Subject: Gripper for our classroom robot arms

Hello,

We run robotics courses in schools. The small arms belong to us, and our two technicians repair them at our own cost. We need a servo-driven two-finger gripper with flexible fingers, about 1,000 a year.

Pupils pick up whatever is on the table: balls, fruit, wooden blocks, paper cups. The gripper should take anything from a playing card to 70 mm wide and lift 250 g. Flat-sided blocks must sit squarely between the fingers, and uneven things must not need a special program. Opening or closing should take no more than half a second.

The arm is weak, so please stay under 175 g. From the end at the wrist to the fingertips there is room for 140 mm, and the gripper may be 60 mm high. The wrist bracket has a flat ledge between two cheeks 22 mm apart. It has two M3 threads 10 mm apart. Its back wall is 4 mm behind them, and the cheeks end 4 mm in front of them. The controller has one hobby servo channel on a three-pin header at 2.54 mm pitch. It gives 6 V and at most 2.5 A, and it reads nothing back. The rooms are dry, but there is dust.

Motors burn out and fingers get torn. A technician with hex keys, a screwdriver and a small spanner should be able to change either within 15 minutes, and a new motor should be available from any hobby dealer.

We would like to pay about €60 each, moulds not included. A small machining and moulding shop will make it. We can fund two small moulds and no press tools, and one person will assemble it at a bench without special gauges.

Kind regards,
Head of equipment

The designer's answer:

**What the pads must hold**

The work weighs 0.25 × 9.81 = 2.45 N. With an assumed friction of 0.8 on soft rubber, each pad needs 2.45 / (2 × 0.8) = 1.53 N. The harder case for the metal is a stalled motor with the jaws wide open, worked out in decision 4.

**Design decisions**

1. **Fingers that travel without tilting.** Fingers fixed straight to two pivoting arms would be simplest. With 105 mm from pivot to tip, 35 mm of travel a side tilts each face by asin(35/105) = 19°, and a block sits on its edges. Slides would keep the faces parallel, but they need long guides that suffer from dust. I use a parallelogram on each side: a gear arm, two outer links and a finger carrier. The arms are 35 mm long and swing from -13° to +70° from straight ahead. The tips then open to 77.7 mm; 30 mm arms would give only 68 mm.

2. **One motor, two geared arms.** A motor for each finger would add 55 g and bring the gripper to about 210 g. Instead the driven arm meshes 1:1 with an idler arm. The teeth are module 1.25 on a 20-tooth pitch circle, so the axes are 25 mm apart. The 21.9 mm root circle just encloses the motor's 20 mm horn. Eight teeth an arm cover the 83° swing. The idler's teeth are half a pitch on, so the fingers stand alike. A bare mesh could draw in a pupil's finger with 1 / 0.0125 = 80 N at stall. So a 1 mm guard lies 2.4 mm above the arms, on two 5 mm posts that fill the gaps in front of the mesh and behind it. The posts clear the teeth by 0.4 mm, and leave 3.2 mm where an arm has no teeth. The guard stops short of the horn's centre screw, so a key still reaches it.

3. **A standard hobby servo.** The payload needs 2 × 1.53 N × 0.035 m = 0.11 N m. I load a servo steadily to a third of stall, so it needs at least 0.32 N m at stall, which is too much for a typical micro servo. A standard 55 g servo stalls at 1 N m and holds 0.33 N m. With the arms straight ahead, the weakest position, each pad gets 0.33 / (2 × 0.035) = 4.7 N. A servo with force feedback would break the price aim, and the controller could not read it.

4. **Outer links set back.** The links pivot 21 mm outside the arms and 7.5 mm behind them. At 70° this keeps link and arm 14.2 mm apart; without the setback it would be 7.2 mm. At stall there, each pad presses with 1 / (2 × 0.035 × cos 70°) = 41.8 N. If the fingers were stiff and the work at the tips, the links of a side would be pushed with 41.8 × 70 / 14.2 = 206 N together. The work presses midway between their heights, so the lower link pulls with 41.8 × sin 70° / 2 = 20 N and the upper one is pushed with 226 N. I size for that load, although the fingers should fold earlier. One stiff finger stopped alone would take twice as much, so the folding is to be tested. Of the posts, the base post is the most stressed: 226 N × 4.85 mm on its hollow 4.15 mm journal gives about 227 MPa. The screw through it, drawn to 0.4 N m, presses with about 670 N and adds 112 MPa; drawn free-cutting steel yields near 400 MPa. One finger stopped alone would bend it at 2 × 227 + 112 = 566 MPa, so the coupling named below must cap this: at 0.33 N m it is 262 MPa. The upper and lower links are 12.3 mm apart in height, which also stops the fingers drooping.

5. **Linkage round the base plate.** From the lower nuts to the upper screw heads the linkage is 25.7 mm high. On top of the 36.7 mm servo case it would reach 62 mm. So the carriers straddle the base plate, and the whole gripper is 53 mm high.

6. **Servo hung below the plate.** Ears bolted flat to the plate would need a window for the whole case, and the idler's pivot lies inside that area. Four 7 mm standoffs on flanged eyelets leave the case 0.3 mm below the plate. The servo's 13 mm collar enters a 13.1 mm pilot and sets the gear centres. The teeth have 0.2 mm backlash, which is used up only if the axes close by 0.2 / (2 tan 20°) = 0.27 mm. The idler's screw is countersunk because its head lies over the case.

7. **Plain pivots.** Eleven ball-bearing pivots would cost too much, and holes running on screw threads soon wear loose. Reamed 4.2 mm holes turn on smooth 4.15 mm steel journals. Shoulders set the end play, so the screws can be drawn tight. Only the idler's lock nut is set by hand. The driven arm relies on the servo's own bearings. At steady torque, wide open and with work at mid-pad, finger and teeth together load them with about 65 N, which is to be tested.

8. **Ribbed fingers.** A solid soft finger bends away from the work. A hollow wedge of TPU with cross ribs curls its tip towards it. The finger is 63 mm long. Its walls are 1.7 mm thick at mid-width, and three free ribs connect them. The two longer ribs are thicker in the middle, so they bend at their ends. I estimate 4 to 6 mm of give at 5 N.

9. **Faces toed in for thin work.** Each pad leans in 1.5°, so the tips meet while the heels are still 2.7 mm apart. The arms close further and bend each tip back 1.9 mm, which loads a card. The pads are silicone for grip. It does not bond to TPU, so it is moulded round the finger with straps behind the wall and a cap over the tip.

**Making 1,000 a year with two moulds**

- The moulds go to the finger and the sleeve.
- Base plate, arms, links, carriers and gear guard are milled from 6061-T6 sheet and anodised. Stamping needs press tools, and milling cuts pivots and outline in one set-up. Tooth roots have a 0.55 mm radius for a 1 mm cutter.
- One link and one carrier design serve all four places each.
- Posts are turned from free-cutting steel and blackened; the arm bushes are stainless.
- Servo, horn, standoffs, eyelets, screws, nuts and nylon spacers are bought.

**Assembly at the bench**

1. Press in the base posts. Fit the idler post and the servo standoffs.
2. Fit the idler arm. Run its nut down until the arm drags, then back a tenth of a turn, which is 0.05 mm.
3. Fit the outer links.
4. Enter the servo's collar in the pilot and screw the ears up from below.
5. With the servo at mid-travel, lower the driven arm so that both arms mirror each other. Fit the centre screw. Stand the two guard posts before and behind the mesh, and screw the guard down through them.
6. Add the upper carriers, the fingers and the lower carriers. Tighten the last nuts with the fingers pressed inward.
7. Tie up the lead. It crosses no moving joint.

**Repairs**

- *Servo:* remove the centre screw and the four ear screws, and draw it off downwards. The linkage stays together.
- *Finger:* remove its four screws, slacken the nut on the long carrier screw and pull it out forwards.

**Check against the request**

- Width of work: met, 77.7 mm between the tips for 70 mm.
- Playing card: to be tested; I estimate a 2 N pinch.
- 250 g: met on force, 4.7 N against 1.53 N a pad; with the coupling, thin work may get only 0.14 / (2 × 0.035) = 2 N. The friction is to be tested.
- Blocks held squarely: to be tested. The linkage keeps the faces parallel but for the 1.5° toe, which the fingers should take up.
- Uneven things: not met. The controller needs the rough width of the work, as it does for blocks, so each thing needs its own closing position until the coupling named below makes that needless. How well the fingers hold them is to be tested.
- Paper cups and soft fruit: not shown. At 70 mm wide the coupling could let each pad press with 0.33 / (2 × 0.035 × cos 56°) = 8.4 N; its torque must be set by crushing tests.
- Half a second: 83° / 350°/s = 0.24 s unloaded; to be tested under load.
- Mass: about 155 g estimated without the coupling, to be weighed with it.
- Length: met, 127 of 140 mm with the arms straight ahead.
- Height: met without the coupling, 53 of 60 mm; to be checked with it.
- Bracket: met, with a tab 19.5 mm wide that reaches from 5 mm in front of the screws to 3 mm behind them; the bracket asks for under 22, over 4 and under 4 mm.
- Supply: met in a stall, 2 of 2.5 A at 6 V through the servo's own three-way plug; the short peak on reversing is to be tested.
- Repair in 15 minutes: to be tested. The servo is a standard size, but a new one must also have a 25-tooth spline and a 13 mm collar. That any hobby dealer has one isn't shown; common makes must be compared, also for a stall within 2.5 A.
- Two moulds, no press tools, no gauges: met so far; the coupling must keep to it.
- €60: not costed; parts and one person's bench time must be priced before release. The plain servo, plain pivots and repeated plates serve it.

**Weak spots, and what must still change**

- The servo reports no force and has no overload protection. A full close on wide work stalls it, and it overheats if held there. The controller must limit how far it closes, but it can't feel the work. So a sprung coupling between horn and driven arm must take up the rest of the servo's swing, with at least the 2 × 2 N × 0.035 m = 0.14 N m of a card's pinch but never over 0.33 N m; what it costs in grip, height, mass and money is to be worked out.
- It has no brake, so it lets go when the supply is cut. The buyer must be asked whether work may drop then; if not, it needs a lock.
- The controller alone sets the ends of travel. Past them the carriers meet each other, or the fingers' roots meet the arms, so the coupling must give both ways.
- Wide open and stalled, the stiff heels can pinch a hand with 42 N. The coupling brings this down to 0.33 / (2 × 0.035 × cos 70°) = 13.8 N.
- Gears and pivots are open to dust. Their wear in it is to be tested, and covers added if they need them.
- Fully closed, the arms come within 2.4 mm of the guard's front post, and at stall could press a fingertip against it with 1 / 0.0135 = 74 N. The teeth run in past the front post on closing and past the rear one on opening, and could nip a fingertip there with 1 / 0.01375 = 73 N. Guard and base plate are 8.5 mm apart, which doesn't keep fingers out: ISO 13857 asks 80 mm to the danger behind such a slot. Lips must narrow it above and below the arms; that is to be tested with a dummy of a small finger.
- I expect 1 mm or more of shake at the fingertips; the teeth alone allow 0.2 × 35 / 12.5 = 0.56 mm. If a card slips for it, the teeth and pivots need closer fits.

The model that follows still has the horn screwed rigidly to the arm. No gripper should go to a school before the coupling is in it.

design.py (build123d, millimetres) builds the pieces and their assembly, and ends with product, the parts list, where each made piece names the folder of its shop programs. Its other words: bodies: what moves as one, the first standing still; joins: how the copies of a body hold; joints: a tree, each at 0 in the pose drawn; flexible: thin and springy; loops: pins that close a linkage; couples: gears, screws, belts and cables; cables: drawn only; order: each copy with the way it comes from, and how far; show: about six seconds of the product at work; stands: false if it is held, hung or bolted down; mounted: what a wall, door or bench holds; part_of: the larger machine; in_place: wound, tied or threaded where it sits; carries: the load of its use; yearly: how many are made in a year; spec: the ratings, loads, sizes and flows of such a product; drives: what moves each axis; tools: tool points with their payload; tolerances: datums, sizes and fits that matter, by piece. Part 1 of 2:

FILE: design.py
"""Two-finger servo gripper: geared parallelogram arms that carry flexible fin ray fingers."""
import functools
from math import acos, asin, atan2, cos, degrees, hypot, pi, radians, sin, tan

from build123d import *


# Linkage: one parallelogram a side. Angles count from straight ahead, outward positive.
MODULE = 1.25
WHEEL_TEETH = 20
PITCH_R = MODULE * WHEEL_TEETH / 2  # each gear axis stands so far from the middle
CRANK = 35  # gear arms and outer links, pivot to pivot
SPAN_OUT, SPAN_BACK = 21, 7.5  # from an arm's pivots to those of its outer links
POSE = 24.5
CLOSED = -13  # past the meeting of the fingertips, which bend back 1.9 mm each
OPEN = 70  # 78 mm between the fingertips
PLAY = 0.1  # at each face that slides
SPACER_PLAY = 0.1  # more on a base post's upper journal, for the thickness tolerances of base plate and wide spacer
IDLER_PLAY = 0.05  # the idler arm's whole end play, set by its lock nut
M3 = 3
M3_PITCH = 0.5
PIVOT_D = 4.2  # reamed, for the journals of the posts
SCREW_D = 3.1  # close on an M3 screw
CLEAR_D = 3.2  # ISO 273 fine, M3

# Base plate
BASE_T = 3
BASE_HALF = 13.5
BASE_FRONT = 26  # half the front edge
BASE_SLANT = 33  # of the two ends
BASE_CORNER = 5.8
TAB_W, TAB_L = 19.5, 8
TAB_CORNER = 1.6  # also inside, for the cutter
TAB_PITCH, TAB_EDGE = 10, 3  # two M3 screws into the robot's wrist bracket
NOSE_W, NOSE_L = 9, 3.5  # on the front edge, round the thread for the gear guard
PILOT_FIT = 0.1  # round the servo's collar in the base, and round the horn in the drive arm
WINDOW_W, WINDOW_BLEND = 11, 1  # beside that pilot, for the servo's gear cover
MOUTH = 0.3  # lead-in under the window and the posts' holes
SINK_D = 6.3  # ISO 15065, takes an ISO 7046 M3 head flush

# Gear arms
ARM_T = 2.5
PRESSURE_ANGLE = 20
BACKLASH = 0.2  # of the pair
TIP_R, ROOT_R = PITCH_R + MODULE, PITCH_R - 1.25 * MODULE
INVOLUTE_R = PITCH_R * cos(radians(PRESSURE_ANGLE))
ROOT_FILLET = 0.55
SECTOR_TEETH = 8
TOOTH_STEP = 360 / WHEEL_TEETH
DRIVE_FIRST = -3 * TOOTH_STEP  # from the lever to the first tooth
IDLER_FIRST = DRIVE_FIRST - TOOTH_STEP / 2  # half a pitch on, so that the fingers stand alike
LEVER_ROOT, LEVER_END = 5.5, 3.75  # half widths, at the axis and at the eye
LEVER_BLEND = 2
HUB_BORE = 8  # passes the horn's centre screw
HORN_SEAT = 0.8  # the horn's rim stands so deep in the drive arm

# Gear guard, over the mesh; its posts keep fingers out in front and behind
GUARD_W, GUARD_L, GUARD_T, GUARD_CORNER = 15, 28, 1, 3  # leaves the horn's centre screw in reach
GUARD_OUT = 11  # from the line of the gear axes to each post, 0.4 mm clear of the teeth
GUARD_POST = (CLEAR_D, 5, 8.5)  # bore, outside diameter, length: the guard clears the horn screws' heads

# Outer links
LINK_T = 2.5
LINK_EYE = 3.1
LINK_BAR = 3  # relieved on the inner side, to pass the standoffs
LINK_BLEND = 3

# Finger, TPU of 95 Shore A (30 MPa). Carrier and sleeve have their origin at the arm's pivot: x forward, y outward.
WEDGE = 10  # half angle; the finger leans in as much, so its grip face runs straight ahead
ROW_X, ROW_Y = 11.8, 7.5  # the middle one of its three holes
ROW_PITCH, ROW_HOLES = 6, 3
FINGER_HALF = 11  # half its depth at the holes
FINGER_REAR, FINGER_TIP = -6, 57  # along its axis from the holes
FINGER_W = 17.5  # as moulded; the carrier plates squeeze its root down to their standoffs
FINGER_TAPER = 2.6  # of each side, from the root to the tip
FINGER_WALL = 1.7
FINGER_EDGE = 1  # round, along the outer wall
DRAFT = 1  # each way from the parting
FINGER_LEAN = FINGER_W / 2 * tan(radians(DRAFT))  # what the draft adds at the parting
RIB_FIRST, RIB_PITCH, RIBS = 5.6, 10.2, 5  # the first closes the root, the last the tip
RIB_HINGE, RIB_BELLY = 1, 2.2
RIB_RAMP = 1
BELLIES = (9.5, 5, 1.6)  # lengths of the thick middles, from the root on
RIB_FILLET = 0.4
CORE_AT, CORE_W, CORE_WALL = 3.9, 1.2, 2  # slots that thin the root under the carrier plates
SOCKET_AF, SOCKET_DRAFT = 4.4, 0.5  # the two outer holes are hexagons, which grip the standoffs
DOT_FIRST, DOT_ALONG, DOT_ACROSS, DOT_ROWS, DOT_COLUMNS = 5.4, 3.1, 3.6, 4, 5
DOT_BALL, DOT_H = 0.8, 0.22
FACE_Y = ROW_Y - FINGER_HALF * cos(radians(WEDGE))

# Grip sleeve, liquid silicone of 40 Shore A. It is cured at 80 C, which the finger bears.
PAD_Y = -5.2  # its face, at the heel
PAD_TOE = 1.5  # the face leans in, so that the tips meet first and pinch thin work
PAD_FROM, PAD_TO = 18.6, 70
RAIL_Y, RAIL_T = -2.3, 1.3  # the lips over the edges of the finger's wall
STRAP_Y, STRAP_W, STRAPS = -0.8, 4.3, 4  # they pass behind that wall, between the ribs
STRAP_PITCH = RIB_PITCH / cos(radians(WEDGE))
CAP_FROM, CAP_WALL, CAP_NOSE, CAP_EDGE = 46.2, 1.5, 3, 1.2
CAP_SEAM = 0.15  # over the cap's back, where the mould parts
GATE_Y, GATE_D, GATE_STUB = -3.8, 1.6, 0.3  # in the cap's nose
TREAD_LATTICE, TREAD_POCKET, TREAD_DEPTH, TREAD_DRAFT = 4, 3.1, 0.7, 15
TREAD_FIRST, TREAD_BORDER, TREAD_SIDE_ROWS = 20, 0.7, 3

# Carrier plates
CARRIER_T = 1.5
CARRIER_EYE = 3.5
CARRIER_OVER = 0.5  # beyond the finger's root, each side
CARRIER_FRONT = 5.8
CARRIER_HEEL, CARRIER_TOE, CARRIER_KNEE = 3, 1.5, 20
CARRIER_RIM, CARRIER_BAR, CARRIER_BOSS = 3, 5.5, 4.2  # what the window leaves
CARRIER_WINDOW_R, CARRIER_WINDOW_TOE = 1.6, 3
CARRIER_GAP = 17  # between a pair: the length of the link post and of the finger's standoffs
FINGER_STANDOFF_AF = 4.5

# Standard hobby servo, 40 x 20 case with holes on 49.5 x 10
SERVO_L, SERVO_W, SERVO_AXIS = 40.4, 20, 10.1
SERVO_UP, SERVO_DOWN = 10, 26.7  # from the underside of the ears
EARS_L, EAR_T = 54.5, 2.5
EAR_PITCH_X, EAR_PITCH_Y, EAR_HOLE, EAR_SLOT = 49.5, 10, 4.4, 2.4
GUSSET_T, GUSSET_H = 1.4, 2
COLLAR_D, COLLAR_H = 13, 1.6
COVER_D, COVER_REACH = 10, 12  # over the gear train
SEAMS, SEAM = (-2.6, -21.5), 0.25
CASE_CORNER, EAR_CORNER = 1, 1.5
CASE_SCREW_D, CASE_SCREW_H, CASE_SCREW_IN = 3.4, 1.5, 2.6
GROMMET_L, GROMMET_W, GROMMET_H, GROMMET_Z, GROMMET_TAPER = 4, 6, 3.8, 3.5, 13
SPLINE_D, SPLINE_ROOT_D, SPLINE_TEETH, SPLINE_H = 5.9, 5.4, 25, 3.8  # 25T servo spline
OUTPUT_SUNK, OUTPUT_THREAD, OUTPUT_PLAY = 2, 5.5, 0.05
SERVO_MID = SERVO_L / 2 - SERVO_AXIS
SPLINE_TOP = SERVO_UP + COLLAR_H + SPLINE_H

# 25T disc horn
HORN_D, HORN_T, HORN_CIRCLE = 20, 3, 14
HORN_HUB_D, HORN_SOCKET, HORN_FIT, HORN_LEAD_IN = 9, 3.2, 0.04, 0.5
HORN_RECESS_D, HORN_RECESS = 6.4, 1.2

# Nylon spacers: bore, outside diameter, length
WIDE_SPACER = (4.3, 10, 3.5)
PIVOT_WASHER = (4.1, 7, 1)  # a push fit on its journal
IDLER_WASHER = (CLEAR_D, 8.5, 2)
SPACER_EDGE = 0.2
STANDOFF_L, STANDOFF_AF = 7, 5  # the slim series: its corners clear the lower link and its nut
EYELET_BORE, EYELET_D, EYELET_L, EYELET_FLANGE_D, EYELET_FLANGE = 3.4, 4.3, 2.4, 6.5, 0.8  # the standoff stands on its flange

# Turned posts. Links and arms run on their journals, and the pivots' screws are drawn tight on their ends.
JOURNAL_D, PRESS_D = PIVOT_D - 0.05, PIVOT_D + 0.03
LEAD_L, LEAD_R = 0.3, 0.08  # lead-in of each journal
LINK_POST_D = 7
BASE_POST_D = 6
BUSH_FLANGE_D, BUSH_FLANGE = 7, 0.8
IDLER_POST_D, IDLER_SPIGOT, IDLER_JOURNAL = 9, 1.2, 2.3
IDLER_MOUTH_D = 3.5  # the spigot is countersunk and bored clear, for the head and the thread run-out of an ISO 7046 screw

# M3 fasteners; the stainless ones are A2-70
BUTTON_D, BUTTON_H, BUTTON_RIM, BUTTON_TOP, BUTTON_DOME, KEY_AF, KEY_DEPTH = 5.7, 1.65, 0.3, 2.8, 3, 2, 1.1  # ISO 7380
BUTTON_FLANGE_D, BUTTON_FLANGE = 6.9, 0.7  # ISO 7380-2
FLAT_HEAD_D, CROSS_L, CROSS_W, CROSS_DEPTH = 5.5, 3.2, 0.7, 1.7  # ISO 7046
NUT_AF, NUT_HEX, NUT_H, NUT_COLLAR, NUT_EDGE = 5.5, 2.4, 4, 5.2, 0.3  # ISO 10511
TIP_CHAMFER = 0.35
HORN_SCREW_L, EAR_SCREW_L, ARM_SCREW_L, LINK_SCREW_L, CARRIER_SCREW_L = 5, 6, 12, 20, 25
STANDOFF_SCREW_L, FINGER_SCREW_L, IDLER_SCREW_L, GUARD_SCREW_L = 6, 6, 16, 12

# Lead, folded into a hank
WIRE_D = 1.3
PLUG_L, PLUG_W, PLUG_H, PLUG_PITCH = 14, 7.9, 2.6, 2.54  # JR servo plug
PLUG_KEY, PLUG_SOCKET = 0.6, 1
PLUG_AT = (-46.5, -1.5, PLUG_H / 2)
TIE_AT = (-56, -0.6, 5.7)
TIE_BUNDLE, TIE_W, TIE_T, TIE_HEAD, TIE_TURN = 9, 1.8, 0.8, (3.5, 3.8, 3.2), -45
HANK_LOOPS = [(-75.5, 2, 10, 6), (-37.5, 4.5, 6.5, 5.5), (-79, -3.5, 7.5, 4.5), (-42.5, 8.5, 5.5, 4.5), (-73.5, -7.5, 7, 4.5)]  # centre, radius
HANK_LAYERS = (2.5, -0.5, 1.5, -1.5, 0.5, -2.5)  # of each strand in the tie, in wire diameters

# Heights of the undersides, from the servo's bottom
EAR_Z = SERVO_DOWN
STANDOFF_Z = EAR_Z + EAR_T + EYELET_FLANGE
BASE_Z = STANDOFF_Z + STANDOFF_L
BASE_TOP = BASE_Z + BASE_T
GUARD_Z = BASE_TOP + GUARD_POST[2]
ARM_Z = BASE_TOP + WIDE_SPACER[2] + PLAY  # gear arms and upper links
ARM_TOP = ARM_Z + ARM_T
HIGH_CARRIER_Z = ARM_TOP + PLAY + PIVOT_WASHER[2]
LOW_CARRIER_TOP = HIGH_CARRIER_Z - CARRIER_GAP
LOW_CARRIER_Z = LOW_CARRIER_TOP - CARRIER_T
LOW_LINK_Z = LOW_CARRIER_TOP + PIVOT_WASHER[2] + PLAY
HORN_WEB = ARM_Z + HORN_SEAT - EAR_Z - SPLINE_TOP

# The posts' steps from below: diameter, length
LINK_JOURNAL = LINK_T + 2 * PLAY
END_JOURNAL = LINK_JOURNAL + PIVOT_WASHER[2]
BASE_POST = [(JOURNAL_D, LINK_JOURNAL), (BASE_POST_D, BASE_Z - LOW_LINK_Z - LINK_T - PLAY), (PRESS_D, BASE_T), (JOURNAL_D, WIDE_SPACER[2] + LINK_JOURNAL + SPACER_PLAY)]
LINK_POST = [(JOURNAL_D, END_JOURNAL), (LINK_POST_D, CARRIER_GAP - 2 * END_JOURNAL), (JOURNAL_D, END_JOURNAL)]
ARM_BUSH = [(BUSH_FLANGE_D, BUSH_FLANGE), (JOURNAL_D, ARM_T + 2 * PLAY + PIVOT_WASHER[2])]
IDLER_POST = [(JOURNAL_D, IDLER_JOURNAL), (IDLER_POST_D, ARM_Z - BASE_TOP), (JOURNAL_D, IDLER_SPIGOT)]

UP = (Align.CENTER, Align.CENTER, Align.MIN)
DOWN = (Align.CENTER, Align.CENTER, Align.MAX)


def polar(r, angle):
    return r * cos(radians(angle)), r * sin(radians(angle))


def on_finger(along, across):
    """A point given along and across the finger's axis."""
    a = radians(WEDGE)
    return ROW_X + along * cos(a) + across * sin(a), ROW_Y - along * sin(a) + across * cos(a)


def half_depth(along):
    return FINGER_HALF - along * tan(radians(WEDGE))


def pad_y(x):
    return PAD_Y - (x - PAD_FROM) * tan(radians(PAD_TOE))


def crossing(p, p_angle, q, q_angle):
    """Where two lines meet, each given by a point and its direction."""
    (a, b), (c, d) = polar(1, p_angle), polar(1, q_angle)
    t = ((q[0] - p[0]) * d - (q[1] - p[1]) * c) / (a * d - b * c)
    return p[0] + t * a, p[1] + t * b


def nearest(sketch, *points):
    return [sketch.vertices().sort_by_distance((*p, 0))[0] for p in points]


EAR_HOLES = [(SERVO_MID + i * EAR_PITCH_X / 2, j * EAR_PITCH_Y / 2) for i in (-1, 1) for j in (-1, 1)]
STANDOFF_HOLES = [(x - PITCH_R, y) for x, y in EAR_HOLES]
BASE_PIVOTS = [(-PITCH_R - SPAN_OUT, SPAN_BACK), (PITCH_R, 0), (PITCH_R + SPAN_OUT, SPAN_BACK)]
TAB_HOLES = [(i * TAB_PITCH / 2, BASE_HALF + TAB_L - TAB_EDGE) for i in (-1, 1)]
HORN_HOLES = [polar(HORN_CIRCLE / 2, 45 + 90 * k) for k in range(4)]
GUARD_HOLES = [(0, k * GUARD_OUT) for k in (-1, 1)]
CARRIER_PIVOTS = [(0, 0), (-SPAN_BACK, SPAN_OUT)]
FINGER_HOLES = [on_finger(0, k * ROW_PITCH) for k in range(-(ROW_HOLES // 2), ROW_HOLES // 2 + 1)]
FINGER_PLACE = Location((ROW_X, ROW_Y, 0), (0, 0, -WEDGE))
RIBS_AT = [RIB_FIRST + k * RIB_PITCH for k in range(RIBS)]
TOUCH = degrees(asin((-pad_y(PAD_TO) - PITCH_R) / CRANK))  # the fingertips meet


def make_base_plate():
    rear = BASE_FRONT + 2 * BASE_HALF * tan(radians(BASE_SLANT))
    corners = [(-BASE_FRONT, -BASE_HALF), (BASE_FRONT, -BASE_HALF), (rear, BASE_HALF), (-rear, BASE_HALF)]
    with BuildPart() as plate:
        with BuildSketch() as outline:
            Polygon(*corners, align=None)
            fillet(outline.vertices(), BASE_CORNER)
            with Locations((0, BASE_HALF)):
                Rectangle(TAB_W, 2 * TAB_L)
            fillet(nearest(outline, *[(i * TAB_W / 2, BASE_HALF + y) for i in (-1, 1) for y in (0, TAB_L)]), TAB_CORNER)
            with Locations((0, -BASE_HALF)):
                Rectangle(NOSE_W, 2 * NOSE_L)
            fillet(nearest(outline, *[(i * NOSE_W / 2, -BASE_HALF - y) for i in (-1, 1) for y in (0, NOSE_L)]), TAB_CORNER)
        extrude(amount=BASE_T)
        with BuildSketch() as window:
            with Locations((-PITCH_R, 0)):
                Circle((COLLAR_D + PILOT_FIT) / 2)
            with Locations((COVER_REACH / 2 - PITCH_R, 0)):
                SlotCenterToCenter(COVER_REACH, WINDOW_W)
            fillet(nearest(window, *[(WINDOW_W / 2 - PITCH_R, i * WINDOW_W / 2) for i in (-1, 1)]), WINDOW_BLEND)
        extrude(amount=BASE_T, mode=Mode.SUBTRACT)
        chamfer(plate.faces().sort_by(Axis.Z)[0].inner_wires()[0].edges(), MOUTH)
        with Locations(*[Location((x, y, 0), (180, 0, 0)) for x, y in BASE_PIVOTS[::2]]):
            CounterSinkHole(PIVOT_D / 2, PIVOT_D / 2 + MOUTH, counter_sink_angle=90)
        with Locations(*GUARD_HOLES):  # tapped
            Hole(M3 / 2)
        with Locations(*TAB_HOLES):
            Hole(CLEAR_D / 2)
        with Locations(*[(x, y, BASE_T) for x, y in STANDOFF_HOLES]):
            CounterSinkHole(CLEAR_D / 2, SINK_D / 2, counter_sink_angle=90)
        with Locations(Location((PITCH_R, 0, 0), (180, 0, 0))):  # the idler screw's head lies flush over the servo
            CounterSinkHole(PIVOT_D / 2, SINK_D / 2, counter_sink_angle=90)
    return plate.part


def flank(r):
    """The point of a tooth's involute flank at radius r; the tooth lies along x."""
    involute = lambda a: tan(a) - a
    half = (pi * MODULE - BACKLASH) / 4 / PITCH_R + involute(radians(PRESSURE_ANGLE)) - involute(acos(min(INVOLUTE_R / r, 1)))
    return polar(r, degrees(half))


TOOTH_FOOT = degrees(atan2(flank(ROOT_R)[1], flank(ROOT_R)[0]))  # half the angle that a tooth stands on


def tooth():
    with BuildSketch() as sketch:
        with BuildLine():
            Line((0, 0), flank(INVOLUTE_R))
            ThreePointArc(flank(INVOLUTE_R), flank((2 * INVOLUTE_R + PITCH_R) / 3), flank(PITCH_R))
            ThreePointArc(flank(PITCH_R), flank((PITCH_R + TIP_R) / 2), flank(TIP_R))
            mirror(about=Plane.XZ)
            x, y = flank(TIP_R)
            ThreePointArc((x, y), (TIP_R, 0), (x, -y))
        make_face()
    return sketch.sketch


def tooth_angles(first):
    return [first - k * TOOTH_STEP for k in range(SECTOR_TEETH)]


def arm_blank():
    """Hub and lever of both gear arms; the lever lies along x."""
    normal = degrees(acos((LEVER_ROOT - LEVER_END) / CRANK))
    (x0, y0), (x1, y1) = polar(LEVER_ROOT, normal), polar(LEVER_END, normal)
    with BuildSketch() as sketch:
        with BuildLine():
            Polyline((CRANK + x1, y1), (x0, y0), (x0, -y0), (CRANK + x1, -y1))
            ThreePointArc((CRANK + x1, -y1), (CRANK + LEVER_END, 0), (CRANK + x1, y1))
        make_face()
        Circle(ROOT_R)
        fillet(nearest(sketch, (ROOT_R, LEVER_ROOT), (ROOT_R, -LEVER_ROOT)), LEVER_BLEND)
    return sketch.sketch


def arm_outline(first):
    blank, one = arm_blank(), tooth()
    with BuildSketch() as sketch:
        add(blank)
        for angle in tooth_angles(first):
            add(one, rotation=angle)
        fillet(nearest(sketch, *[polar(ROOT_R, a + k * TOOTH_FOOT) for a in tooth_angles(first) for k in (-1, 1)]), ROOT_FILLET)
    return sketch.sketch


def make_drive_gear_arm():
    """It lies with the horn's seat upward."""
    outline = arm_outline(DRIVE_FIRST)
    with BuildPart() as arm:
        extrude(outline, amount=ARM_T, dir=(0, 0, 1))
        with Locations((0, 0, ARM_T)):
            CounterBoreHole(HUB_BORE / 2, (HORN_D + PILOT_FIT) / 2, HORN_SEAT)
        with Locations(*HORN_HOLES):
            Hole(CLEAR_D / 2)
        with Locations((CRANK, 0)):
            Hole(PIVOT_D / 2)
    return arm.part


def make_idler_gear_arm():
    outline = arm_outline(IDLER_FIRST)
    with BuildPart() as arm:
        extrude(outline, amount=ARM_T, dir=(0, 0, 1))
        with Locations((0, 0), (CRANK, 0)):
            Hole(PIVOT_D / 2)
    return arm.part


def make_outer_link():
    with BuildPart() as link:
        with BuildSketch() as outline:
            with Locations((0, 0), (CRANK, 0)):
                Circle(LINK_EYE)
            with Locations((0, LINK_EYE)):
                Rectangle(CRANK, LINK_BAR, align=(Align.MIN, Align.MAX))
            fillet(nearest(outline, (LINK_EYE, 0), (CRANK - LINK_EYE, 0)), LINK_BLEND)
        extrude(amount=LINK_T)
        with Locations((0, 0), (CRANK, 0)):
            Hole(PIVOT_D / 2)
    return link.part


def make_carrier_plate():
    link_pivot = CARRIER_PIVOTS[1]
    knee = on_finger(FINGER_REAR, half_depth(FINGER_REAR) + CARRIER_OVER)
    toes = [on_finger(CARRIER_FRONT, k * (half_depth(CARRIER_FRONT) + CARRIER_OVER)) for k in (-1, 1)]
    back = degrees(atan2(SPAN_OUT, -SPAN_BACK))  # the way the rear edge runs
    to_eye = (link_pivot[0] - knee[0], link_pivot[1] - knee[1])
    side = degrees(atan2(to_eye[1], to_eye[0]) - asin(CARRIER_EYE / hypot(*to_eye)))  # and the outer edge
    heel = crossing(polar(CARRIER_EYE, back + 90), back, toes[0], 0)
    eye = crossing(heel, back, knee, side)
    inside_rear = polar(CARRIER_EYE - CARRIER_RIM, back + 90)
    inside_side = tuple(a + b for a, b in zip(knee, polar(CARRIER_RIM, side + 90)))
    inside_front = on_finger(-CARRIER_BAR, 0)
    inside_toe = crossing(inside_front, 90 - WEDGE, inside_side, side)
    with BuildSketch() as window:
        Polygon(crossing(inside_front, 90 - WEDGE, inside_rear, 0), inside_toe, crossing(inside_rear, back, inside_side, side), inside_rear, align=None)
        fillet(nearest(window, inside_toe), CARRIER_WINDOW_TOE)
        with Locations(*CARRIER_PIVOTS):
            Circle(CARRIER_BOSS, mode=Mode.SUBTRACT)
        offset(amount=-CARRIER_WINDOW_R)
        offset(amount=CARRIER_WINDOW_R)  # rounds every corner for the cutter
    with BuildPart() as plate:
        with BuildSketch() as outline:
            Polygon(heel, *toes, knee, eye, align=None)
            for corners, radius in (([heel], CARRIER_HEEL), (toes, CARRIER_TOE), ([knee], CARRIER_KNEE), ([eye], CARRIER_EYE)):
                fillet(nearest(outline, *corners), radius)
            add(window.sketch, mode=Mode.SUBTRACT)
        extrude(amount=CARRIER_T)
        with Locations(*CARRIER_PIVOTS, *FINGER_HOLES):
            Hole(SCREW_D / 2)
    return plate.part


def height(steps):
    return sum(length for _, length in steps)


def post_section(steps):
    """Half the section of a post that stands on z = 0, with a lead-in at each end."""
    corners = [(d / 2, height(steps[:k + end])) for k, (d, _) in enumerate(steps) for end in (0, 1)]
    (foot, _), (head, top) = corners[0], corners[-1]
    with BuildSketch(Plane.XZ) as section:
        Polygon((0, 0), (foot - LEAD_R, 0), (foot, LEAD_L), *corners[1:-1], (head, top - LEAD_L), (head - LEAD_R, top), (0, top), align=None)
    return section.sketch


def make_base_post():
    """Pressed into the base plate from below; it carries an outer link at each end."""
    section = post_section(BASE_POST)
    with BuildPart() as post:
        revolve(section, Axis.Z)
        Hole(SCREW_D / 2)
    return post.part


def make_link_post():
    """It spaces the carrier plates, and carries the far ends of both outer links between them."""
    section = post_section(LINK_POST)
    with BuildPart() as post:
        revolve(section, Axis.Z)
        Hole(SCREW_D / 2)
    return post.part


def make_arm_bush():
    """Clamped under the upper carrier plate; the gear arm's eye runs between its flange and a washer."""
    section = post_section(ARM_BUSH)
    with BuildPart() as bush:
        revolve(section, Axis.Z)
        Hole(SCREW_D / 2)
    return bush.part


def make_idler_post():
    """Its spigot stands in the base plate, and its M3 thread takes the idler screw, which clamps it there. It lies with the spigot upward."""
    section = post_section(IDLER_POST)
    with BuildPart() as post:
        revolve(section, Axis.Z)
        Hole(M3 / 2)
        with Locations((0, 0, height(IDLER_POST))):
            CounterSinkHole(CLEAR_D / 2, IDLER_MOUTH_D / 2, IDLER_SPIGOT, counter_sink_angle=90)
    return post.part


def make_gear_guard():
    with BuildPart() as guard:
        with BuildSketch():
            RectangleRounded(GUARD_W, GUARD_L, GUARD_CORNER)
        extrude(amount=GUARD_T)
        with Locations(*GUARD_HOLES):
            Hole(CLEAR_D / 2)
    return guard.part


def make_guard_post():
    """A plain sleeve, clamped between base plate and gear guard."""
    return make_spacer(*GUARD_POST)


def side_view(grown):
    """The finger's taper in width, so much larger each side."""
    root, end = FINGER_W / 2 + grown, 1.2 * FINGER_TIP
    tip = root - (end - CARRIER_FRONT) * tan(radians(FINGER_TAPER))
    with BuildSketch(Plane.XZ) as sketch:
        Polygon((2 * FINGER_REAR, -root), (CARRIER_FRONT, -root), (end, -tip), (end, tip), (CARRIER_FRONT, root), (2 * FINGER_REAR, root), align=None)
    return sketch.sketch


def finger_windows():
    """The rooms between walls and ribs, as they are at the parting."""
    inner = lambda along: half_depth(along) - FINGER_WALL / cos(radians(WEDGE))
    first, last = RIBS_AT[0], RIBS_AT[-1]
    with BuildSketch() as sketch:
        Polygon((first, -inner(first)), (last, -inner(last)), (last, inner(last)), (first, inner(first)), align=None)
        with Locations(*[(along, 0) for along in RIBS_AT]):
            Rectangle(RIB_HINGE + 2 * FINGER_LEAN, 2 * FINGER_HALF, mode=Mode.SUBTRACT)
        fillet(sketch.vertices(), RIB_FILLET)
        for along, length in zip(RIBS_AT, BELLIES):
            thin, thick, flat, foot = RIB_HINGE / 2 + FINGER_LEAN, RIB_BELLY / 2 + FINGER_LEAN, length / 2, length / 2 + RIB_RAMP
            half = [(thin, -foot), (thick, -flat), (thick, flat), (thin, foot)]
            Polygon(*[(along + x, y) for x, y in half], *[(along - x, -y) for x, y in half], align=None, mode=Mode.SUBTRACT)
    return sketch.sketch


@functools.cache
def make_finger():
    """Its middle hole is the origin, and it points along x. The mould parts at z = 0."""
    width, windows = side_view(0), finger_windows()
    with BuildPart() as finger:
        with BuildSketch():
            Polygon(*[(along, k * half_depth(along)) for along, k in ((FINGER_REAR, -1), (FINGER_TIP, -1), (FINGER_TIP, 1), (FINGER_REAR, 1))], align=None)
        extrude(amount=FINGER_W, taper=DRAFT)
        extrude(width, amount=2 * FINGER_HALF, both=True, mode=Mode.INTERSECT)
        outer_wall = finger.faces().sort_by_distance((FINGER_TIP / 2, FINGER_HALF, FINGER_W / 4))[0]
        fillet([e for e in outer_wall.edges() if all(v.Z > FINGER_EDGE for v in e.vertices())], FINGER_EDGE)
        for window in windows.faces():
            extrude(window, amount=FINGER_W / 2, dir=(0, 0, 1), taper=-DRAFT, mode=Mode.SUBTRACT)
        with BuildSketch():
            for along in (-CORE_AT, CORE_AT):
                with Locations((along, 0)):
                    SlotOverall(2 * (half_depth(along) - CORE_WALL), CORE_W, rotation=90)
        extrude(amount=FINGER_W / 2, taper=-DRAFT, mode=Mode.SUBTRACT)
        with BuildSketch():
            with Locations((0, -ROW_PITCH), (0, ROW_PITCH)):
                RegularPolygon(SOCKET_AF / 2, 6, major_radius=False, rotation=30)
        extrude(amount=FINGER_W / 2, taper=-SOCKET_DRAFT, mode=Mode.SUBTRACT)
        Cone(CLEAR_D / 2, CLEAR_D / 2 + FINGER_LEAN, FINGER_W / 2, align=UP, mode=Mode.SUBTRACT)
        mirror(about=Plane.XY)
        with Locations(FINGER_PLACE.inverse()):  # grip dots on the root's inner face
            for column in range(DOT_COLUMNS):
                z = (column - (DOT_COLUMNS - 1) / 2) * DOT_ACROSS
                y = FACE_Y + abs(z) * tan(radians(DRAFT)) + DOT_BALL - DOT_H
                with Locations(*[(DOT_FIRST + row * DOT_ALONG, y, z) for row in range(DOT_ROWS)]):
                    Sphere(DOT_BALL, rotation=(0, 0, 90))
    return finger.part


def pad_half_width(x):
    along = (x - ROW_X) * cos(radians(WEDGE)) - (pad_y(x) - ROW_Y) * sin(radians(WEDGE))
    return FINGER_W / 2 + RAIL_T - (along - CARRIER_FRONT) * tan(radians(FINGER_TAPER))


def tread():
    """The diamond pockets of the grip face, inside its border."""
    step = TREAD_LATTICE / 2**0.5
    face = Plane((0, pad_y(0), 0), x_dir=(*polar(1, -PAD_TOE), 0), z_dir=(*polar(1, 90 - PAD_TOE), 0))
    start, end = PAD_FROM - step, PAD_TO - TREAD_BORDER
    edge = lambda x: pad_half_width(x) - TREAD_BORDER
    spots = [(TREAD_FIRST + i * step, j * step) for i in range(round((PAD_TO - TREAD_FIRST) / step)) for j in range(-TREAD_SIDE_ROWS, TREAD_SIDE_ROWS + 1) if (i + j) % 2 == 0]
    with BuildPart() as pockets:
        with BuildSketch(face):
            with Locations(*spots):
                Rectangle(TREAD_POCKET, TREAD_POCKET, rotation=45)
        extrude(amount=TREAD_DEPTH, taper=TREAD_DRAFT)
        with BuildSketch(face):
            Polygon((start, -edge(start)), (end, -edge(end)), (end, edge(end)), (start, edge(start)), align=None)
        extrude(amount=TREAD_DEPTH, mode=Mode.INTERSECT)
    return pockets.part


@functools.cache
def sleeve_envelope():
    """The sleeve's outside, before the finger and the tread are taken from it."""
    shoulder = on_finger(CAP_FROM, half_depth(CAP_FROM) + CAP_WALL)
    nose = crossing(shoulder, -2 * WEDGE, (PAD_TO, 0), 90)
    throat = crossing(shoulder, 90 - WEDGE, (0, RAIL_Y), 0)
    width = FINGER_PLACE * side_view(RAIL_T)
    with BuildPart() as sleeve:
        with BuildSketch() as outline:
            Polygon((PAD_FROM, PAD_Y), (PAD_TO, pad_y(PAD_TO)), nose, shoulder, throat, (PAD_FROM, RAIL_Y), align=None)
            fillet(nearest(outline, nose), CAP_NOSE)
            with Locations(*[(PAD_FROM + k * STRAP_PITCH, RAIL_Y) for k in range(STRAPS)]):
                Rectangle(STRAP_W, STRAP_Y - RAIL_Y, align=(Align.MIN, Align.MIN))
        extrude(amount=FINGER_W, both=True)
        extrude(width, amount=2 * FINGER_HALF, both=True, mode=Mode.INTERSECT)
        back = [e for e in sleeve.edges() if e.center().X > shoulder[0] + CAP_WALL and e.center().Y > pad_y(PAD_TO) + CAP_WALL and abs(e.center().Z) > CAP_EDGE]
        fillet(back, CAP_EDGE)  # round the back and the nose of the cap
        with BuildSketch():
            add(outline.sketch)
            offset(amount=CAP_SEAM)
            with Locations((shoulder[0], GATE_Y)):
                Rectangle(FINGER_TIP, FINGER_HALF, align=(Align.MIN, Align.MIN), mode=Mode.INTERSECT)
        extrude(amount=CAP_SEAM, both=True)
        with BuildSketch(Plane.YZ.offset(PAD_TO)):
            with Locations((GATE_Y, 0)):
                Circle(GATE_D / 2)
        extrude(amount=GATE_STUB)
    return sleeve.part


@functools.cache
def make_grip_sleeve():
    envelope, finger, pockets = sleeve_envelope(), FINGER_PLACE * make_finger(), tread()
    with BuildPart() as sleeve:
        add(envelope)
        add(pockets, mode=Mode.SUBTRACT)
        add(finger, mode=Mode.SUBTRACT)
    return sleeve.part


def spline(grown=0):
    with BuildSketch() as sketch:
        Polygon(*[polar((SPLINE_ROOT_D if k % 2 else SPLINE_D) / 2 + grown, k * 180 / SPLINE_TEETH) for k in range(2 * SPLINE_TEETH)], align=None)
    return sketch.sketch


def make_servo_case():
    """The underside of the ears lies on z = 0, the output's axis is z, and the lead leaves at -x."""
    with BuildPart() as case:
        with BuildSketch(Plane.XY.offset(-SERVO_DOWN)):
            with Locations((SERVO_MID, 0)):
                RectangleRounded(SERVO_L, SERVO_W, CASE_CORNER)
        extrude(amount=SERVO_DOWN + SERVO_UP)
        chamfer(case.edges().group_by(Axis.Z)[0] + case.edges().group_by(Axis.Z)[-1], 2 * SEAM)
        for z in SEAMS:  # between gear cap, middle case and bottom cover
            with BuildSketch(Plane.XY.offset(z)):
                with Locations((SERVO_MID, 0)):
                    Rectangle(SERVO_L, SERVO_W)
                    RectangleRounded(SERVO_L - 2 * SEAM, SERVO_W - 2 * SEAM, CASE_CORNER - SEAM, mode=Mode.SUBTRACT)
            extrude(amount=SEAM, mode=Mode.SUBTRACT)
        with BuildSketch():  # ears, with holes that open to the ends
            with Locations((SERVO_MID, 0)):
                RectangleRounded(EARS_L, SERVO_W, EAR_CORNER)
            with Locations(*EAR_HOLES):
                Circle(EAR_HOLE / 2, mode=Mode.SUBTRACT)
            with Locations(*[(SERVO_MID + i * EARS_L / 2, j * EAR_PITCH_Y / 2) for i in (-1, 1) for j in (-1, 1)]):
                Rectangle(EARS_L - EAR_PITCH_X, EAR_SLOT, mode=Mode.SUBTRACT)
        extrude(amount=EAR_T)
        with BuildSketch(Plane.XZ):
            Polygon(*[(SERVO_MID + x, EAR_T + z) for x, z in ((-EARS_L / 2, 0), (EARS_L / 2, 0), (SERVO_L / 2, GUSSET_H), (-SERVO_L / 2, GUSSET_H))], align=None)
        extrude(amount=GUSSET_T / 2, both=True)
        with BuildSketch(Plane.XY.offset(SERVO_UP)):
            Circle(COLLAR_D / 2)
            with Locations((COVER_REACH / 2, 0)):
                SlotCenterToCenter(COVER_REACH, COVER_D)
        extrude(amount=COLLAR_H)
        with Locations((0, 0, SERVO_UP + COLLAR_H)):
            Cylinder(SPLINE_D / 2 + OUTPUT_PLAY, OUTPUT_SUNK + OUTPUT_PLAY, align=DOWN, mode=Mode.SUBTRACT)
        with BuildSketch(Plane((-SERVO_AXIS, 0, GROMMET_Z - SERVO_DOWN), x_dir=(0, 1, 0), z_dir=(-1, 0, 0))):  # the lead's grommet
            Rectangle(GROMMET_W, GROMMET_H)
        extrude(amount=GROMMET_L, taper=GROMMET_TAPER)
        with Locations((SERVO_MID, 0, -SERVO_DOWN)):  # the four case screws, sunk in the bottom cover
            with GridLocations(SERVO_L - 2 * CASE_SCREW_IN, SERVO_W - 2 * CASE_SCREW_IN, 2, 2):
                Cylinder(CASE_SCREW_D / 2 + SEAM, CASE_SCREW_H, align=UP, mode=Mode.SUBTRACT)
                Cylinder(CASE_SCREW_D / 2, CASE_SCREW_H, align=UP)
                for turn in (0, 90):
                    Box(CASE_SCREW_D / 2, 2 * SEAM, CASE_SCREW_H / 2, rotation=(0, 0, turn), align=UP, mode=Mode.SUBTRACT)
    return case.part


def make_servo_output():
    teeth = spline()
    with BuildPart() as output:
        with Locations((0, 0, SERVO_UP + COLLAR_H)):
            Cylinder(SPLINE_D / 2, OUTPUT_SUNK, align=DOWN)
        with BuildSketch(Plane.XY.offset(SERVO_UP + COLLAR_H)):
            add(teeth)
        extrude(amount=SPLINE_H)
        with Locations((0, 0, SPLINE_TOP)):
            Hole(M3 / 2, OUTPUT_THREAD)
    return output.part


def make_servo_horn():
    """The face that carries the arm lies on z = 0."""
    teeth = spline(HORN_FIT)
    with BuildPart() as horn:
        Cylinder(HORN_D / 2, HORN_T, align=DOWN)
        chamfer(horn.edges().filter_by(GeomType.CIRCLE), SPACER_EDGE)
        Cylinder(HORN_HUB_D / 2, HORN_WEB + HORN_SOCKET, align=DOWN)
        with BuildSketch(Plane.XY.offset(-HORN_WEB)):
            add(teeth)
        extrude(amount=-HORN_SOCKET, mode=Mode.SUBTRACT)
        with Locations((0, 0, -HORN_WEB - HORN_SOCKET)):
            Cone(SPLINE_ROOT_D / 2 + HORN_LEAD_IN, SPLINE_ROOT_D / 2, HORN_LEAD_IN, align=UP, mode=Mode.SUBTRACT)
        CounterBoreHole(CLEAR_D / 2, HORN_RECESS_D / 2, HORN_RECESS)
        with Locations(*HORN_HOLES):
            Hole(M3 / 2)
    return horn.part


def make_servo_plug():
    """The wires enter at x = 0."""
    with BuildPart() as plug:
        Box(PLUG_L, PLUG_W, PLUG_H, align=(Align.MIN, Align.CENTER, Align.CENTER))
        chamfer(plug.edges().filter_by(Axis.X).group_by(Axis.Z)[0], PLUG_KEY)  # keys it in the receiver
        with Locations(*[(PLUG_L, k * PLUG_PITCH, 0) for k in (-1, 0, 1)]):
            Box(PLUG_L, PLUG_SOCKET, PLUG_SOCKET, mode=Mode.SUBTRACT)  # contacts for 0.64 mm pins
    return plug.part


def make_cable_tie():
    """The bundle runs along x."""
    r = TIE_BUNDLE / 2
    with BuildPart() as tie:
        with Locations(Location((0, 0, 0), (TIE_TURN, 0, 0))):
            with Locations((0, 0, r + TIE_T / 2)):
                Box(*TIE_HEAD, align=UP)
        fillet(tie.edges(), TIE_T / 2)
        with BuildSketch(Plane.YZ):
            Circle(r + TIE_T)
            Circle(r, mode=Mode.SUBTRACT)
        extrude(amount=TIE_W / 2, both=True)
    return tie.part


def make_spacer(bore, outside, length):
    with BuildPart() as spacer:
        Cylinder(outside / 2, length, align=UP)
        chamfer(spacer.edges().filter_by(GeomType.CIRCLE), SPACER_EDGE)
        Hole(bore / 2)
    return spacer.part


def make_standoff(across_flats, length):
    with BuildPart() as standoff:
        with BuildSketch():
            RegularPolygon(across_flats / 2, 6, major_radius=False, rotation=30)
        extrude(amount=length)
        Hole(M3 / 2)
    return standoff.part


def make_servo_eyelet():
    with BuildPart() as eyelet:
        Cylinder(EYELET_D / 2, EYELET_L, align=DOWN)
        chamfer(eyelet.edges().sort_by(Axis.Z)[0], SPACER_EDGE / 2)
        Cylinder(EYELET_FLANGE_D / 2, EYELET_FLANGE, align=UP)
        Hole(EYELET_BORE / 2)
    return eyelet.part


def make_button_screw(length):
    r = M3 / 2
    with BuildPart() as screw:
        with BuildSketch(Plane.XZ):
            with BuildLine():
                Polyline((BUTTON_TOP / 2, BUTTON_H), (0, BUTTON_H), (0, -length), (r - TIP_CHAMFER, -length), (r, TIP_CHAMFER - length), (r, 0), (BUTTON_D / 2, 0), (BUTTON_D / 2, BUTTON_RIM))
                RadiusArc((BUTTON_TOP / 2, BUTTON_H), (BUTTON_D / 2, BUTTON_RIM), BUTTON_DOME)
            make_face()
        revolve(axis=Axis.Z)
        with BuildSketch(Plane.XY.offset(BUTTON_H)):
            RegularPolygon(KEY_AF / 2, 6, major_radius=False)
        extrude(amount=-KEY_DEPTH, mode=Mode.SUBTRACT)
    return screw.part


def make_flanged_screw(length):
    plain = make_button_screw(length)
    with BuildPart() as screw:
        add(plain)
        with BuildSketch():
            Circle(BUTTON_FLANGE_D / 2)
            Circle(KEY_AF, mode=Mode.SUBTRACT)
        extrude(amount=BUTTON_FLANGE)
    return screw.part


def make_countersunk_screw(length):
    """The top of the head lies on z = 0."""
    r = M3 / 2
    with BuildPart() as screw:
        with BuildSketch(Plane.XZ):
            Polygon((0, 0), (0, -length), (r - TIP_CHAMFER, -length), (r, TIP_CHAMFER - length), (r, r - SINK_D / 2), (FLAT_HEAD_D / 2, (FLAT_HEAD_D - SINK_D) / 2), (FLAT_HEAD_D / 2, 0), align=None)
        revolve(axis=Axis.Z)
        for plane in (Plane.XZ, Plane.YZ):  # cross recess
            with BuildSketch(plane):
                Polygon((CROSS_L / 2, 0), (-CROSS_L / 2, 0), (-CROSS_W, -CROSS_DEPTH), (CROSS_W, -CROSS_DEPTH), align=None)
            extrude(amount=CROSS_W / 2, both=True, mode=Mode.SUBTRACT)
    return screw.part


def make_lock_nut():
    flat, corner = NUT_AF / 2, NUT_AF / 3**0.5 + PLAY / 2
    with BuildPart() as nut:
        with BuildSketch(Plane.XZ) as section:
            Polygon((M3 / 2, 0), (flat, 0), (corner, NUT_EDGE), (corner, NUT_HEX - NUT_EDGE), (flat, NUT_HEX), (NUT_COLLAR / 2, NUT_HEX), (NUT_COLLAR / 2, NUT_H), (M3 / 2, NUT_H), align=None)
            fillet(nearest(section, (NUT_COLLAR / 2, NUT_H)), 2 * NUT_EDGE)
        revolve(axis=Axis.Z)
        with BuildSketch():
            RegularPolygon(flat, 6, major_radius=False, rotation=30)
        extrude(amount=NUT_H, mode=Mode.INTERSECT)
    return nut.part


SIDES = (-1, 1)
GEAR_AXIS = {s: (s * PITCH_R, 0) for s in SIDES}
LINK_AXIS = {s: (s * (PITCH_R + SPAN_OUT), SPAN_BACK) for s in SIDES}
HEADING = {s: s * POSE - 90 for s in SIDES}
ARM_END = {s: tuple(a + b for a, b in zip(GEAR_AXIS[s], polar(CRANK, HEADING[s]))) for s in SIDES}
LINK_END = {s: tuple(a + b for a, b in zip(LINK_AXIS[s], polar(CRANK, HEADING[s]))) for s in SIDES}
FINGER_SCREWS = [(ARM_END[s][0] + s * y, ARM_END[s][1] - x) for s in SIDES for x, y in FINGER_HOLES[::2]]
FINGER_Z = HIGH_CARRIER_Z - CARRIER_GAP / 2
ARM_BUSH_Z = HIGH_CARRIER_Z - height(ARM_BUSH)


def at(point, z, turn=0, over=False):
    return Location((*point, z), (0, 0, turn)) * Location((0, 0, 0), (180 if over else 0, 0, 0))


def handed(side, point, z, turn, thickness=0):
    """Flat pieces and fingers serve the left side turned over."""
    return at(point, z + thickness, turn, over=True) if side < 0 else at(point, z, turn)


def wire(k):
    """The way of core k of the flat lead: out of the grommet, to and fro through the tie, and into the plug."""
    y = k * WIRE_D
    way = [((-PITCH_R - SERVO_AXIS - GROMMET_L, y, GROMMET_Z), -1, 0)]
    for n, layer in enumerate(HANK_LAYERS):
        heading = 1 if n % 2 else -1
        way.append(((TIE_AT[0], TIE_AT[1] + y, TIE_AT[2] + layer * WIRE_D), heading, 0))
        for cx, cy, cz, r in HANK_LOOPS[n:n + 1]:
            way += [((cx, cy + y, cz - heading * r), heading, 0), ((cx + heading * r, cy + y, cz), 0, heading), ((cx, cy + y, cz + heading * r), -heading, 0)]
    way.append(((PLUG_AT[0], PLUG_AT[1] + k * PLUG_PITCH, PLUG_AT[2]), 1, 0))
    return [["frame", list(point), [dx, 0, dz]] for point, dx, dz in way]

if __name__ == "__main__":
    outer_link, carrier_plate, finger, grip_sleeve = make_outer_link(), make_carrier_plate(), make_finger(), make_grip_sleeve()
    base_post, link_post, arm_bush = make_base_post(), make_link_post(), make_arm_bush()
    standoff, finger_standoff = make_standoff(STANDOFF_AF, STANDOFF_L), make_standoff(FINGER_STANDOFF_AF, CARRIER_GAP)
    eyelet, lock_nut, wide_spacer, washer = make_servo_eyelet(), make_lock_nut(), make_spacer(*WIDE_SPACER), make_spacer(*PIVOT_WASHER)
    horn_screw, finger_screw, arm_screw, link_screw, carrier_screw = map(make_button_screw, (HORN_SCREW_L, FINGER_SCREW_L, ARM_SCREW_L, LINK_SCREW_L, CARRIER_SCREW_L))
    standoff_screw, ear_screw = make_countersunk_screw(STANDOFF_SCREW_L), make_flanged_screw(EAR_SCREW_L)
    guard_post, guard_screw = make_guard_post(), make_button_screw(GUARD_SCREW_L)
    hub = at(GEAR_AXIS[-1], ARM_Z, HEADING[-1])
    assembly = Compound(children=[
        at((0, 0), BASE_Z) * make_base_plate(),  # Base plate-1
        at(GEAR_AXIS[-1], EAR_Z) * make_servo_case(),  # Servo case-1
        at(GEAR_AXIS[-1], EAR_Z, HEADING[-1]) * make_servo_output(),  # Servo output-1
        Location(PLUG_AT) * make_servo_plug(),  # Servo plug-1
        Location(TIE_AT) * make_cable_tie(),  # Cable tie-1
        *[at(p, STANDOFF_Z) * standoff for p in STANDOFF_HOLES],  # Servo standoff
        *[at(p, BASE_TOP) * standoff_screw for p in STANDOFF_HOLES],  # Standoff screw
        *[at(p, EAR_Z + EAR_T) * eyelet for p in STANDOFF_HOLES],  # Servo eyelet
        *[at(p, EAR_Z, over=True) * ear_screw for p in STANDOFF_HOLES],  # Servo screw
        hub * at((0, 0), HORN_SEAT) * make_servo_horn(),  # Servo horn-1
        hub * at((0, 0), ARM_T, over=True) * make_drive_gear_arm(),  # Drive gear arm-1
        *[hub * at(p, ARM_T) * horn_screw for p in HORN_HOLES],  # Horn screw
        hub * at((0, 0), HORN_SEAT - HORN_RECESS) * horn_screw,  # Horn screw-5
        at(GEAR_AXIS[1], ARM_Z, HEADING[1]) * make_idler_gear_arm(),  # Idler gear arm-1
        at(GEAR_AXIS[1], BASE_Z, over=True) * make_countersunk_screw(IDLER_SCREW_L),  # Idler screw-1
        at(GEAR_AXIS[1], ARM_Z + IDLER_JOURNAL, over=True) * make_idler_post(),  # Idler post-1
        at(GEAR_AXIS[1], ARM_TOP + IDLER_PLAY) * make_spacer(*IDLER_WASHER),  # Idler washer-1
        *[at(p, LOW_LINK_Z - PLAY) * base_post for p in LINK_AXIS.values()],  # Base post
        *[at(p, BASE_TOP) * wide_spacer for p in LINK_AXIS.values()],  # Wide spacer
        *[handed(s, LINK_AXIS[s], z, HEADING[s], LINK_T) * outer_link for s in SIDES for z in (ARM_Z, LOW_LINK_Z)],  # Outer link
        *[at(p, ARM_TOP + PLAY + SPACER_PLAY) * link_screw for p in LINK_AXIS.values()],  # Link screw
        *[handed(s, ARM_END[s], z, -90, CARRIER_T) * carrier_plate for s in SIDES for z in (HIGH_CARRIER_Z, LOW_CARRIER_Z)],  # Carrier plate
        *[handed(s, ARM_END[s], FINGER_Z, -90) * FINGER_PLACE * finger for s in SIDES],  # Finger
        *[handed(s, ARM_END[s], FINGER_Z, -90) * grip_sleeve for s in SIDES],  # Grip sleeve
        *[handed(s, ARM_END[s], FINGER_Z, -90) * at(p, -CARRIER_GAP / 2, -WEDGE) * finger_standoff for s in SIDES for p in FINGER_HOLES[::2]],  # Finger standoff
        *[at(p, HIGH_CARRIER_Z + CARRIER_T) * finger_screw for p in FINGER_SCREWS],  # Finger screw
        *[at(p, LOW_CARRIER_Z, over=True) * finger_screw for p in FINGER_SCREWS],  # Finger screw
        *[at(p, HIGH_CARRIER_Z + CARRIER_T) * arm_screw for p in ARM_END.values()],  # Arm screw
        *[at(p, HIGH_CARRIER_Z + CARRIER_T) * carrier_screw for p in LINK_END.values()],  # Carrier screw
        *[at(p, ARM_BUSH_Z) * arm_bush for p in ARM_END.values()],  # Arm bush
        *[at(p, LOW_CARRIER_TOP) * link_post for p in LINK_END.values()],  # Link post
        *[at(p, ARM_TOP + PLAY) * washer for p in (*ARM_END.values(), *LINK_END.values())],  # Pivot washer
        *[at(p, LOW_CARRIER_TOP) * washer for p in LINK_END.values()],  # Pivot washer
        *[at(p, LOW_CARRIER_Z, over=True) * lock_nut for p in LINK_END.values()],  # Lock nut
        *[at(p, ARM_BUSH_Z, over=True) * lock_nut for p in ARM_END.values()],  # Lock nut
        *[at(p, LOW_LINK_Z - PLAY, over=True) * lock_nut for p in LINK_AXIS.values()],  # Lock nut
        at(GEAR_AXIS[1], ARM_TOP + IDLER_PLAY + IDLER_WASHER[2]) * lock_nut,  # Lock nut-7
        at((0, 0), GUARD_Z) * make_gear_guard(),  # Gear guard-1
        *[at(p, BASE_TOP) * guard_post for p in GUARD_HOLES],  # Guard post
        *[at(p, GUARD_Z + GUARD_T) * guard_screw for p in GUARD_HOLES],  # Guard screw
    ])


def copies(name, *numbers):
    return [f"{name}-{n}" for n in numbers]


def thread(male, start, end, x=0, y=0):
    return {"male": male, "d": M3, "pitch": M3_PITCH, "from": [x, y, start], "to": [x, y, end]}


def plate_piece(folder):
    return {"folder": folder, "material": "aluminium 6061-T6", "finish": "black anodised"}


def post_piece(folder):
    return {"folder": folder, "material": "free-cutting steel 11SMnPb30", "finish": "blackened steel"}


def spacer_piece(bore, outside, length):
    return {"bought": f"nylon spacer M{int(bore)}, {bore} x {outside} x {length}", "material": "pa66", "finish": "white plastic"}


def button_piece(length):
    return {"bought": f"ISO7380 M3x{length}", "material": "stainless steel 304", "finish": "stainless steel"}


def countersunk_piece(length):
    return {"bought": f"countersunk screw ISO 7046 M3 x {length}, cross recess", "material": "steel", "finish": "blackened steel", "threads": [thread(True, (M3 - SINK_D) / 2, -length)]}


def hinge(name, on, moves, point, z, way):
    return {"name": name, "type": "hinge", "on": on, "moves": moves, "at": [*point, z], "axis": [0, 0, way], "range": [CLOSED - POSE, OPEN - POSE]}


def jaw(n):
    """All that moves with finger n."""
    return [*copies("Carrier plate", 2 * n - 1, 2 * n), f"Finger-{n}", f"Grip sleeve-{n}", *copies("Finger standoff", 2 * n - 1, 2 * n), *copies("Finger screw", 2 * n - 1, 2 * n, 2 * n + 3, 2 * n + 4),
            f"Arm screw-{n}", f"Arm bush-{n}", f"Carrier screw-{n}", f"Link post-{n}", *copies("Lock nut", n, n + 2), *copies("Pivot washer", n, n + 2, n + 4)]


def put(names, way, travel=30):
    return {"put": names, "from": way, "travel": travel}


def bushed(n):
    """The steps that trap bush n in its arm's eye."""
    return [put([f"Arm bush-{n}"], BELOW), put([f"Pivot washer-{n}"], ABOVE)]


ABOVE, BELOW, AHEAD = [0, 0, 1], [0, 0, -1], [0, -1, 0]
SERVO = "hobby servo standard 55 g, metal gears, 1 N m, 6 V 2 A, with potentiometer"

product = {
    "name": "Servo gripper with two flexible fingers",
    "yearly": 1000,
    "pieces": {
        "Base plate": {**plate_piece("base_plate"), "threads": [thread(False, BASE_T, 0, *p) for p in GUARD_HOLES]},
        "Drive gear arm": plate_piece("drive_gear_arm"),
        "Idler gear arm": plate_piece("idler_gear_arm"),
        "Outer link": plate_piece("outer_link"),
        "Carrier plate": plate_piece("carrier_plate"),
        "Gear guard": plate_piece("gear_guard"),
        "Base post": post_piece("base_post"),
        "Link post": post_piece("link_post"),
        "Guard post": post_piece("guard_post"),
        "Idler post": {**post_piece("idler_post"), "threads": [thread(False, 0, height(IDLER_POST) - IDLER_SPIGOT)]},
        "Arm bush": {"folder": "arm_bush", "material": "stainless steel 303", "finish": "stainless steel"},
        "Finger": {"folder": "finger", "material": "TPU", "finish": "#7fd6e0 plastic"},
        "Grip sleeve": {"folder": "grip_sleeve", "material": "silicone", "finish": "#b81f28 plastic"},
        "Servo case": {"bought": SERVO, "material": "pa6, glass-filled", "finish": "black plastic", "grams": 53.8},
        "Servo output": {"bought": SERVO, "material": "brass", "finish": "brass", "grams": 1.2, "threads": [thread(False, SPLINE_TOP, SPLINE_TOP - OUTPUT_THREAD)]},
        "Servo plug": {"bought": "JR servo plug, 3 way, 2.54 mm, 3 A", "material": "pa66", "finish": "black plastic", "grams": 0.5},
        "Cable tie": {"bought": "cable tie 1.8 x 71, nylon, 36 N", "material": "pa66", "finish": "white plastic", "grams": 0.1, "flexible": True},
        "Servo horn": {"bought": "servo disc horn 25T, 20 mm, 4 x M3 on 14 mm", "material": "aluminium", "finish": "aluminium", "threads": [thread(False, 0, -HORN_T, *p) for p in HORN_HOLES]},
        "Servo standoff": {"bought": f"hexagon standoff M3 x {STANDOFF_L}, female-female, {STANDOFF_AF} across flats, black steel", "material": "steel", "finish": "blackened steel", "threads": [thread(False, 0, STANDOFF_L)]},
        "Finger standoff": {"bought": f"hexagon standoff M3 x {CARRIER_GAP}, female-female, {FINGER_STANDOFF_AF} across flats, aluminium", "material": "aluminium", "finish": "aluminium", "threads": [thread(False, 0, CARRIER_GAP)]},
        "Servo eyelet": {"bought": f"servo mounting eyelet M3, {EYELET_D} x {EYELET_L}, flanged", "material": "brass", "finish": "blackened brass"},
        "Standoff screw": countersunk_piece(STANDOFF_SCREW_L),
        "Idler screw": {**countersunk_piece(IDLER_SCREW_L), "material": "stainless steel 304", "finish": "stainless steel"},
        "Servo screw": {**button_piece(EAR_SCREW_L), "bought": f"flanged button screw ISO 7380-2 M3 x {EAR_SCREW_L}, hexagon socket", "threads": [thread(True, 0, -EAR_SCREW_L)]},
        "Finger screw": button_piece(FINGER_SCREW_L),
        "Horn screw": button_piece(HORN_SCREW_L),
        "Arm screw": button_piece(ARM_SCREW_L),
        "Link screw": button_piece(LINK_SCREW_L),
        "Carrier screw": button_piece(CARRIER_SCREW_L),
        "Guard screw": button_piece(GUARD_SCREW_L),
        "Lock nut": {"bought": "ISO10511 M3", "material": "stainless steel 304", "finish": "stainless steel"},
        "Wide spacer": spacer_piece(*WIDE_SPACER),
        "Pivot washer": spacer_piece(*PIVOT_WASHER),
        "Idler washer": spacer_piece(*IDLER_WASHER),
    },
    "bodies": {
        "frame": ["Base plate-1"],
        "drive arm": ["Drive gear arm-1", "Servo output-1", "Servo horn-1", *copies("Horn screw", 1, 2, 3, 4, 5)],
        "idler arm": ["Idler gear arm-1"],
        "left upper link": ["Outer link-1"],
        "left lower link": ["Outer link-2"],
        "right upper link": ["Outer link-3"],
        "right lower link": ["Outer link-4"],
        "left finger": jaw(1),
        "right finger": jaw(2),
    },
    "joins": [
        *[[f"Grip sleeve-{n}", f"Finger-{n}", "overmould"] for n in (1, 2)],  # silicone doesn't bond to TPU: its straps and cap hold it
        *[[f"Base post-{n}", "Base plate-1", "press"] for n in (1, 2)],
    ],
    # The ranges are the controller's. Past them, the carrier plates meet each other, or the fingers' roots meet the arms.
    "joints": [
        hinge("grip", "frame", "drive arm", GEAR_AXIS[-1], ARM_Z, -1),
        hinge("idler", "frame", "idler arm", GEAR_AXIS[1], ARM_Z, 1),
        hinge("left carrier", "drive arm", "left finger", ARM_END[-1], ARM_Z, 1),
        hinge("right carrier", "idler arm", "right finger", ARM_END[1], ARM_Z, -1),
        *[hinge(f"{hand} {level} link", "frame", f"{hand} {level} link", LINK_AXIS[s], z, s) for s, hand in zip(SIDES, ("left", "right")) for level, z in (("upper", ARM_Z), ("lower", LOW_LINK_Z))],
    ],
    "loops": [{"between": [f"{hand} {level} link", f"{hand} finger"], "at": [*LINK_END[s], z], "axis": [0, 0, 1]} for s, hand in zip(SIDES, ("left", "right")) for level, z in (("upper", ARM_Z), ("lower", LOW_LINK_Z))],
    "couples": [{"follows": "idler", "drive": "grip", "ratio": 1, "between": ["Idler gear arm-1", "Drive gear arm-1"]}],
    # Steady torque is a third of stall, and gives 4.7 N at each pad. Fully closed, the tips pinch a card with about 2 N and a 3 mm plate with 4 N.
    # The servo reports nothing, so the host sets the force by position: for a lasting hold it closes 8 mm under the width of work
    # on the pads' front half, but only 4 mm under flat work that reaches their stiff heels, and no further.
    "drives": [{"joint": "grip", "by": ["Servo case-1", "Servo output-1"], "rated": 0.33, "peak": 1, "speed": 350, "brake": False}],
    "tools": [{"on": "Grip sleeve-1", "at": [ARM_END[-1][0] - pad_y((PAD_FROM + PAD_TO) / 2), ARM_END[-1][1] - (PAD_FROM + PAD_TO) / 2, FINGER_Z], "payload_kg": 0.25}],
    # One rail: 4.8 to 6 V, 2.5 A peak, from the host through the plug (3 A contacts, 22 AWG cores).
    # Brown is ground, red the supply, orange the 50 Hz pulse. The motor's bridge and the potentiometer
    # are on the servo's own board. There is no brake, sensor or stop button: the host cuts the rail.
    "cables": [{"d": WIRE_D, "finish": finish, "through": wire(k)} for k, finish in ((1, "#4a302c plastic"), (0, "#d42a22 plastic"), (-1, "#eb9a2c plastic"))],
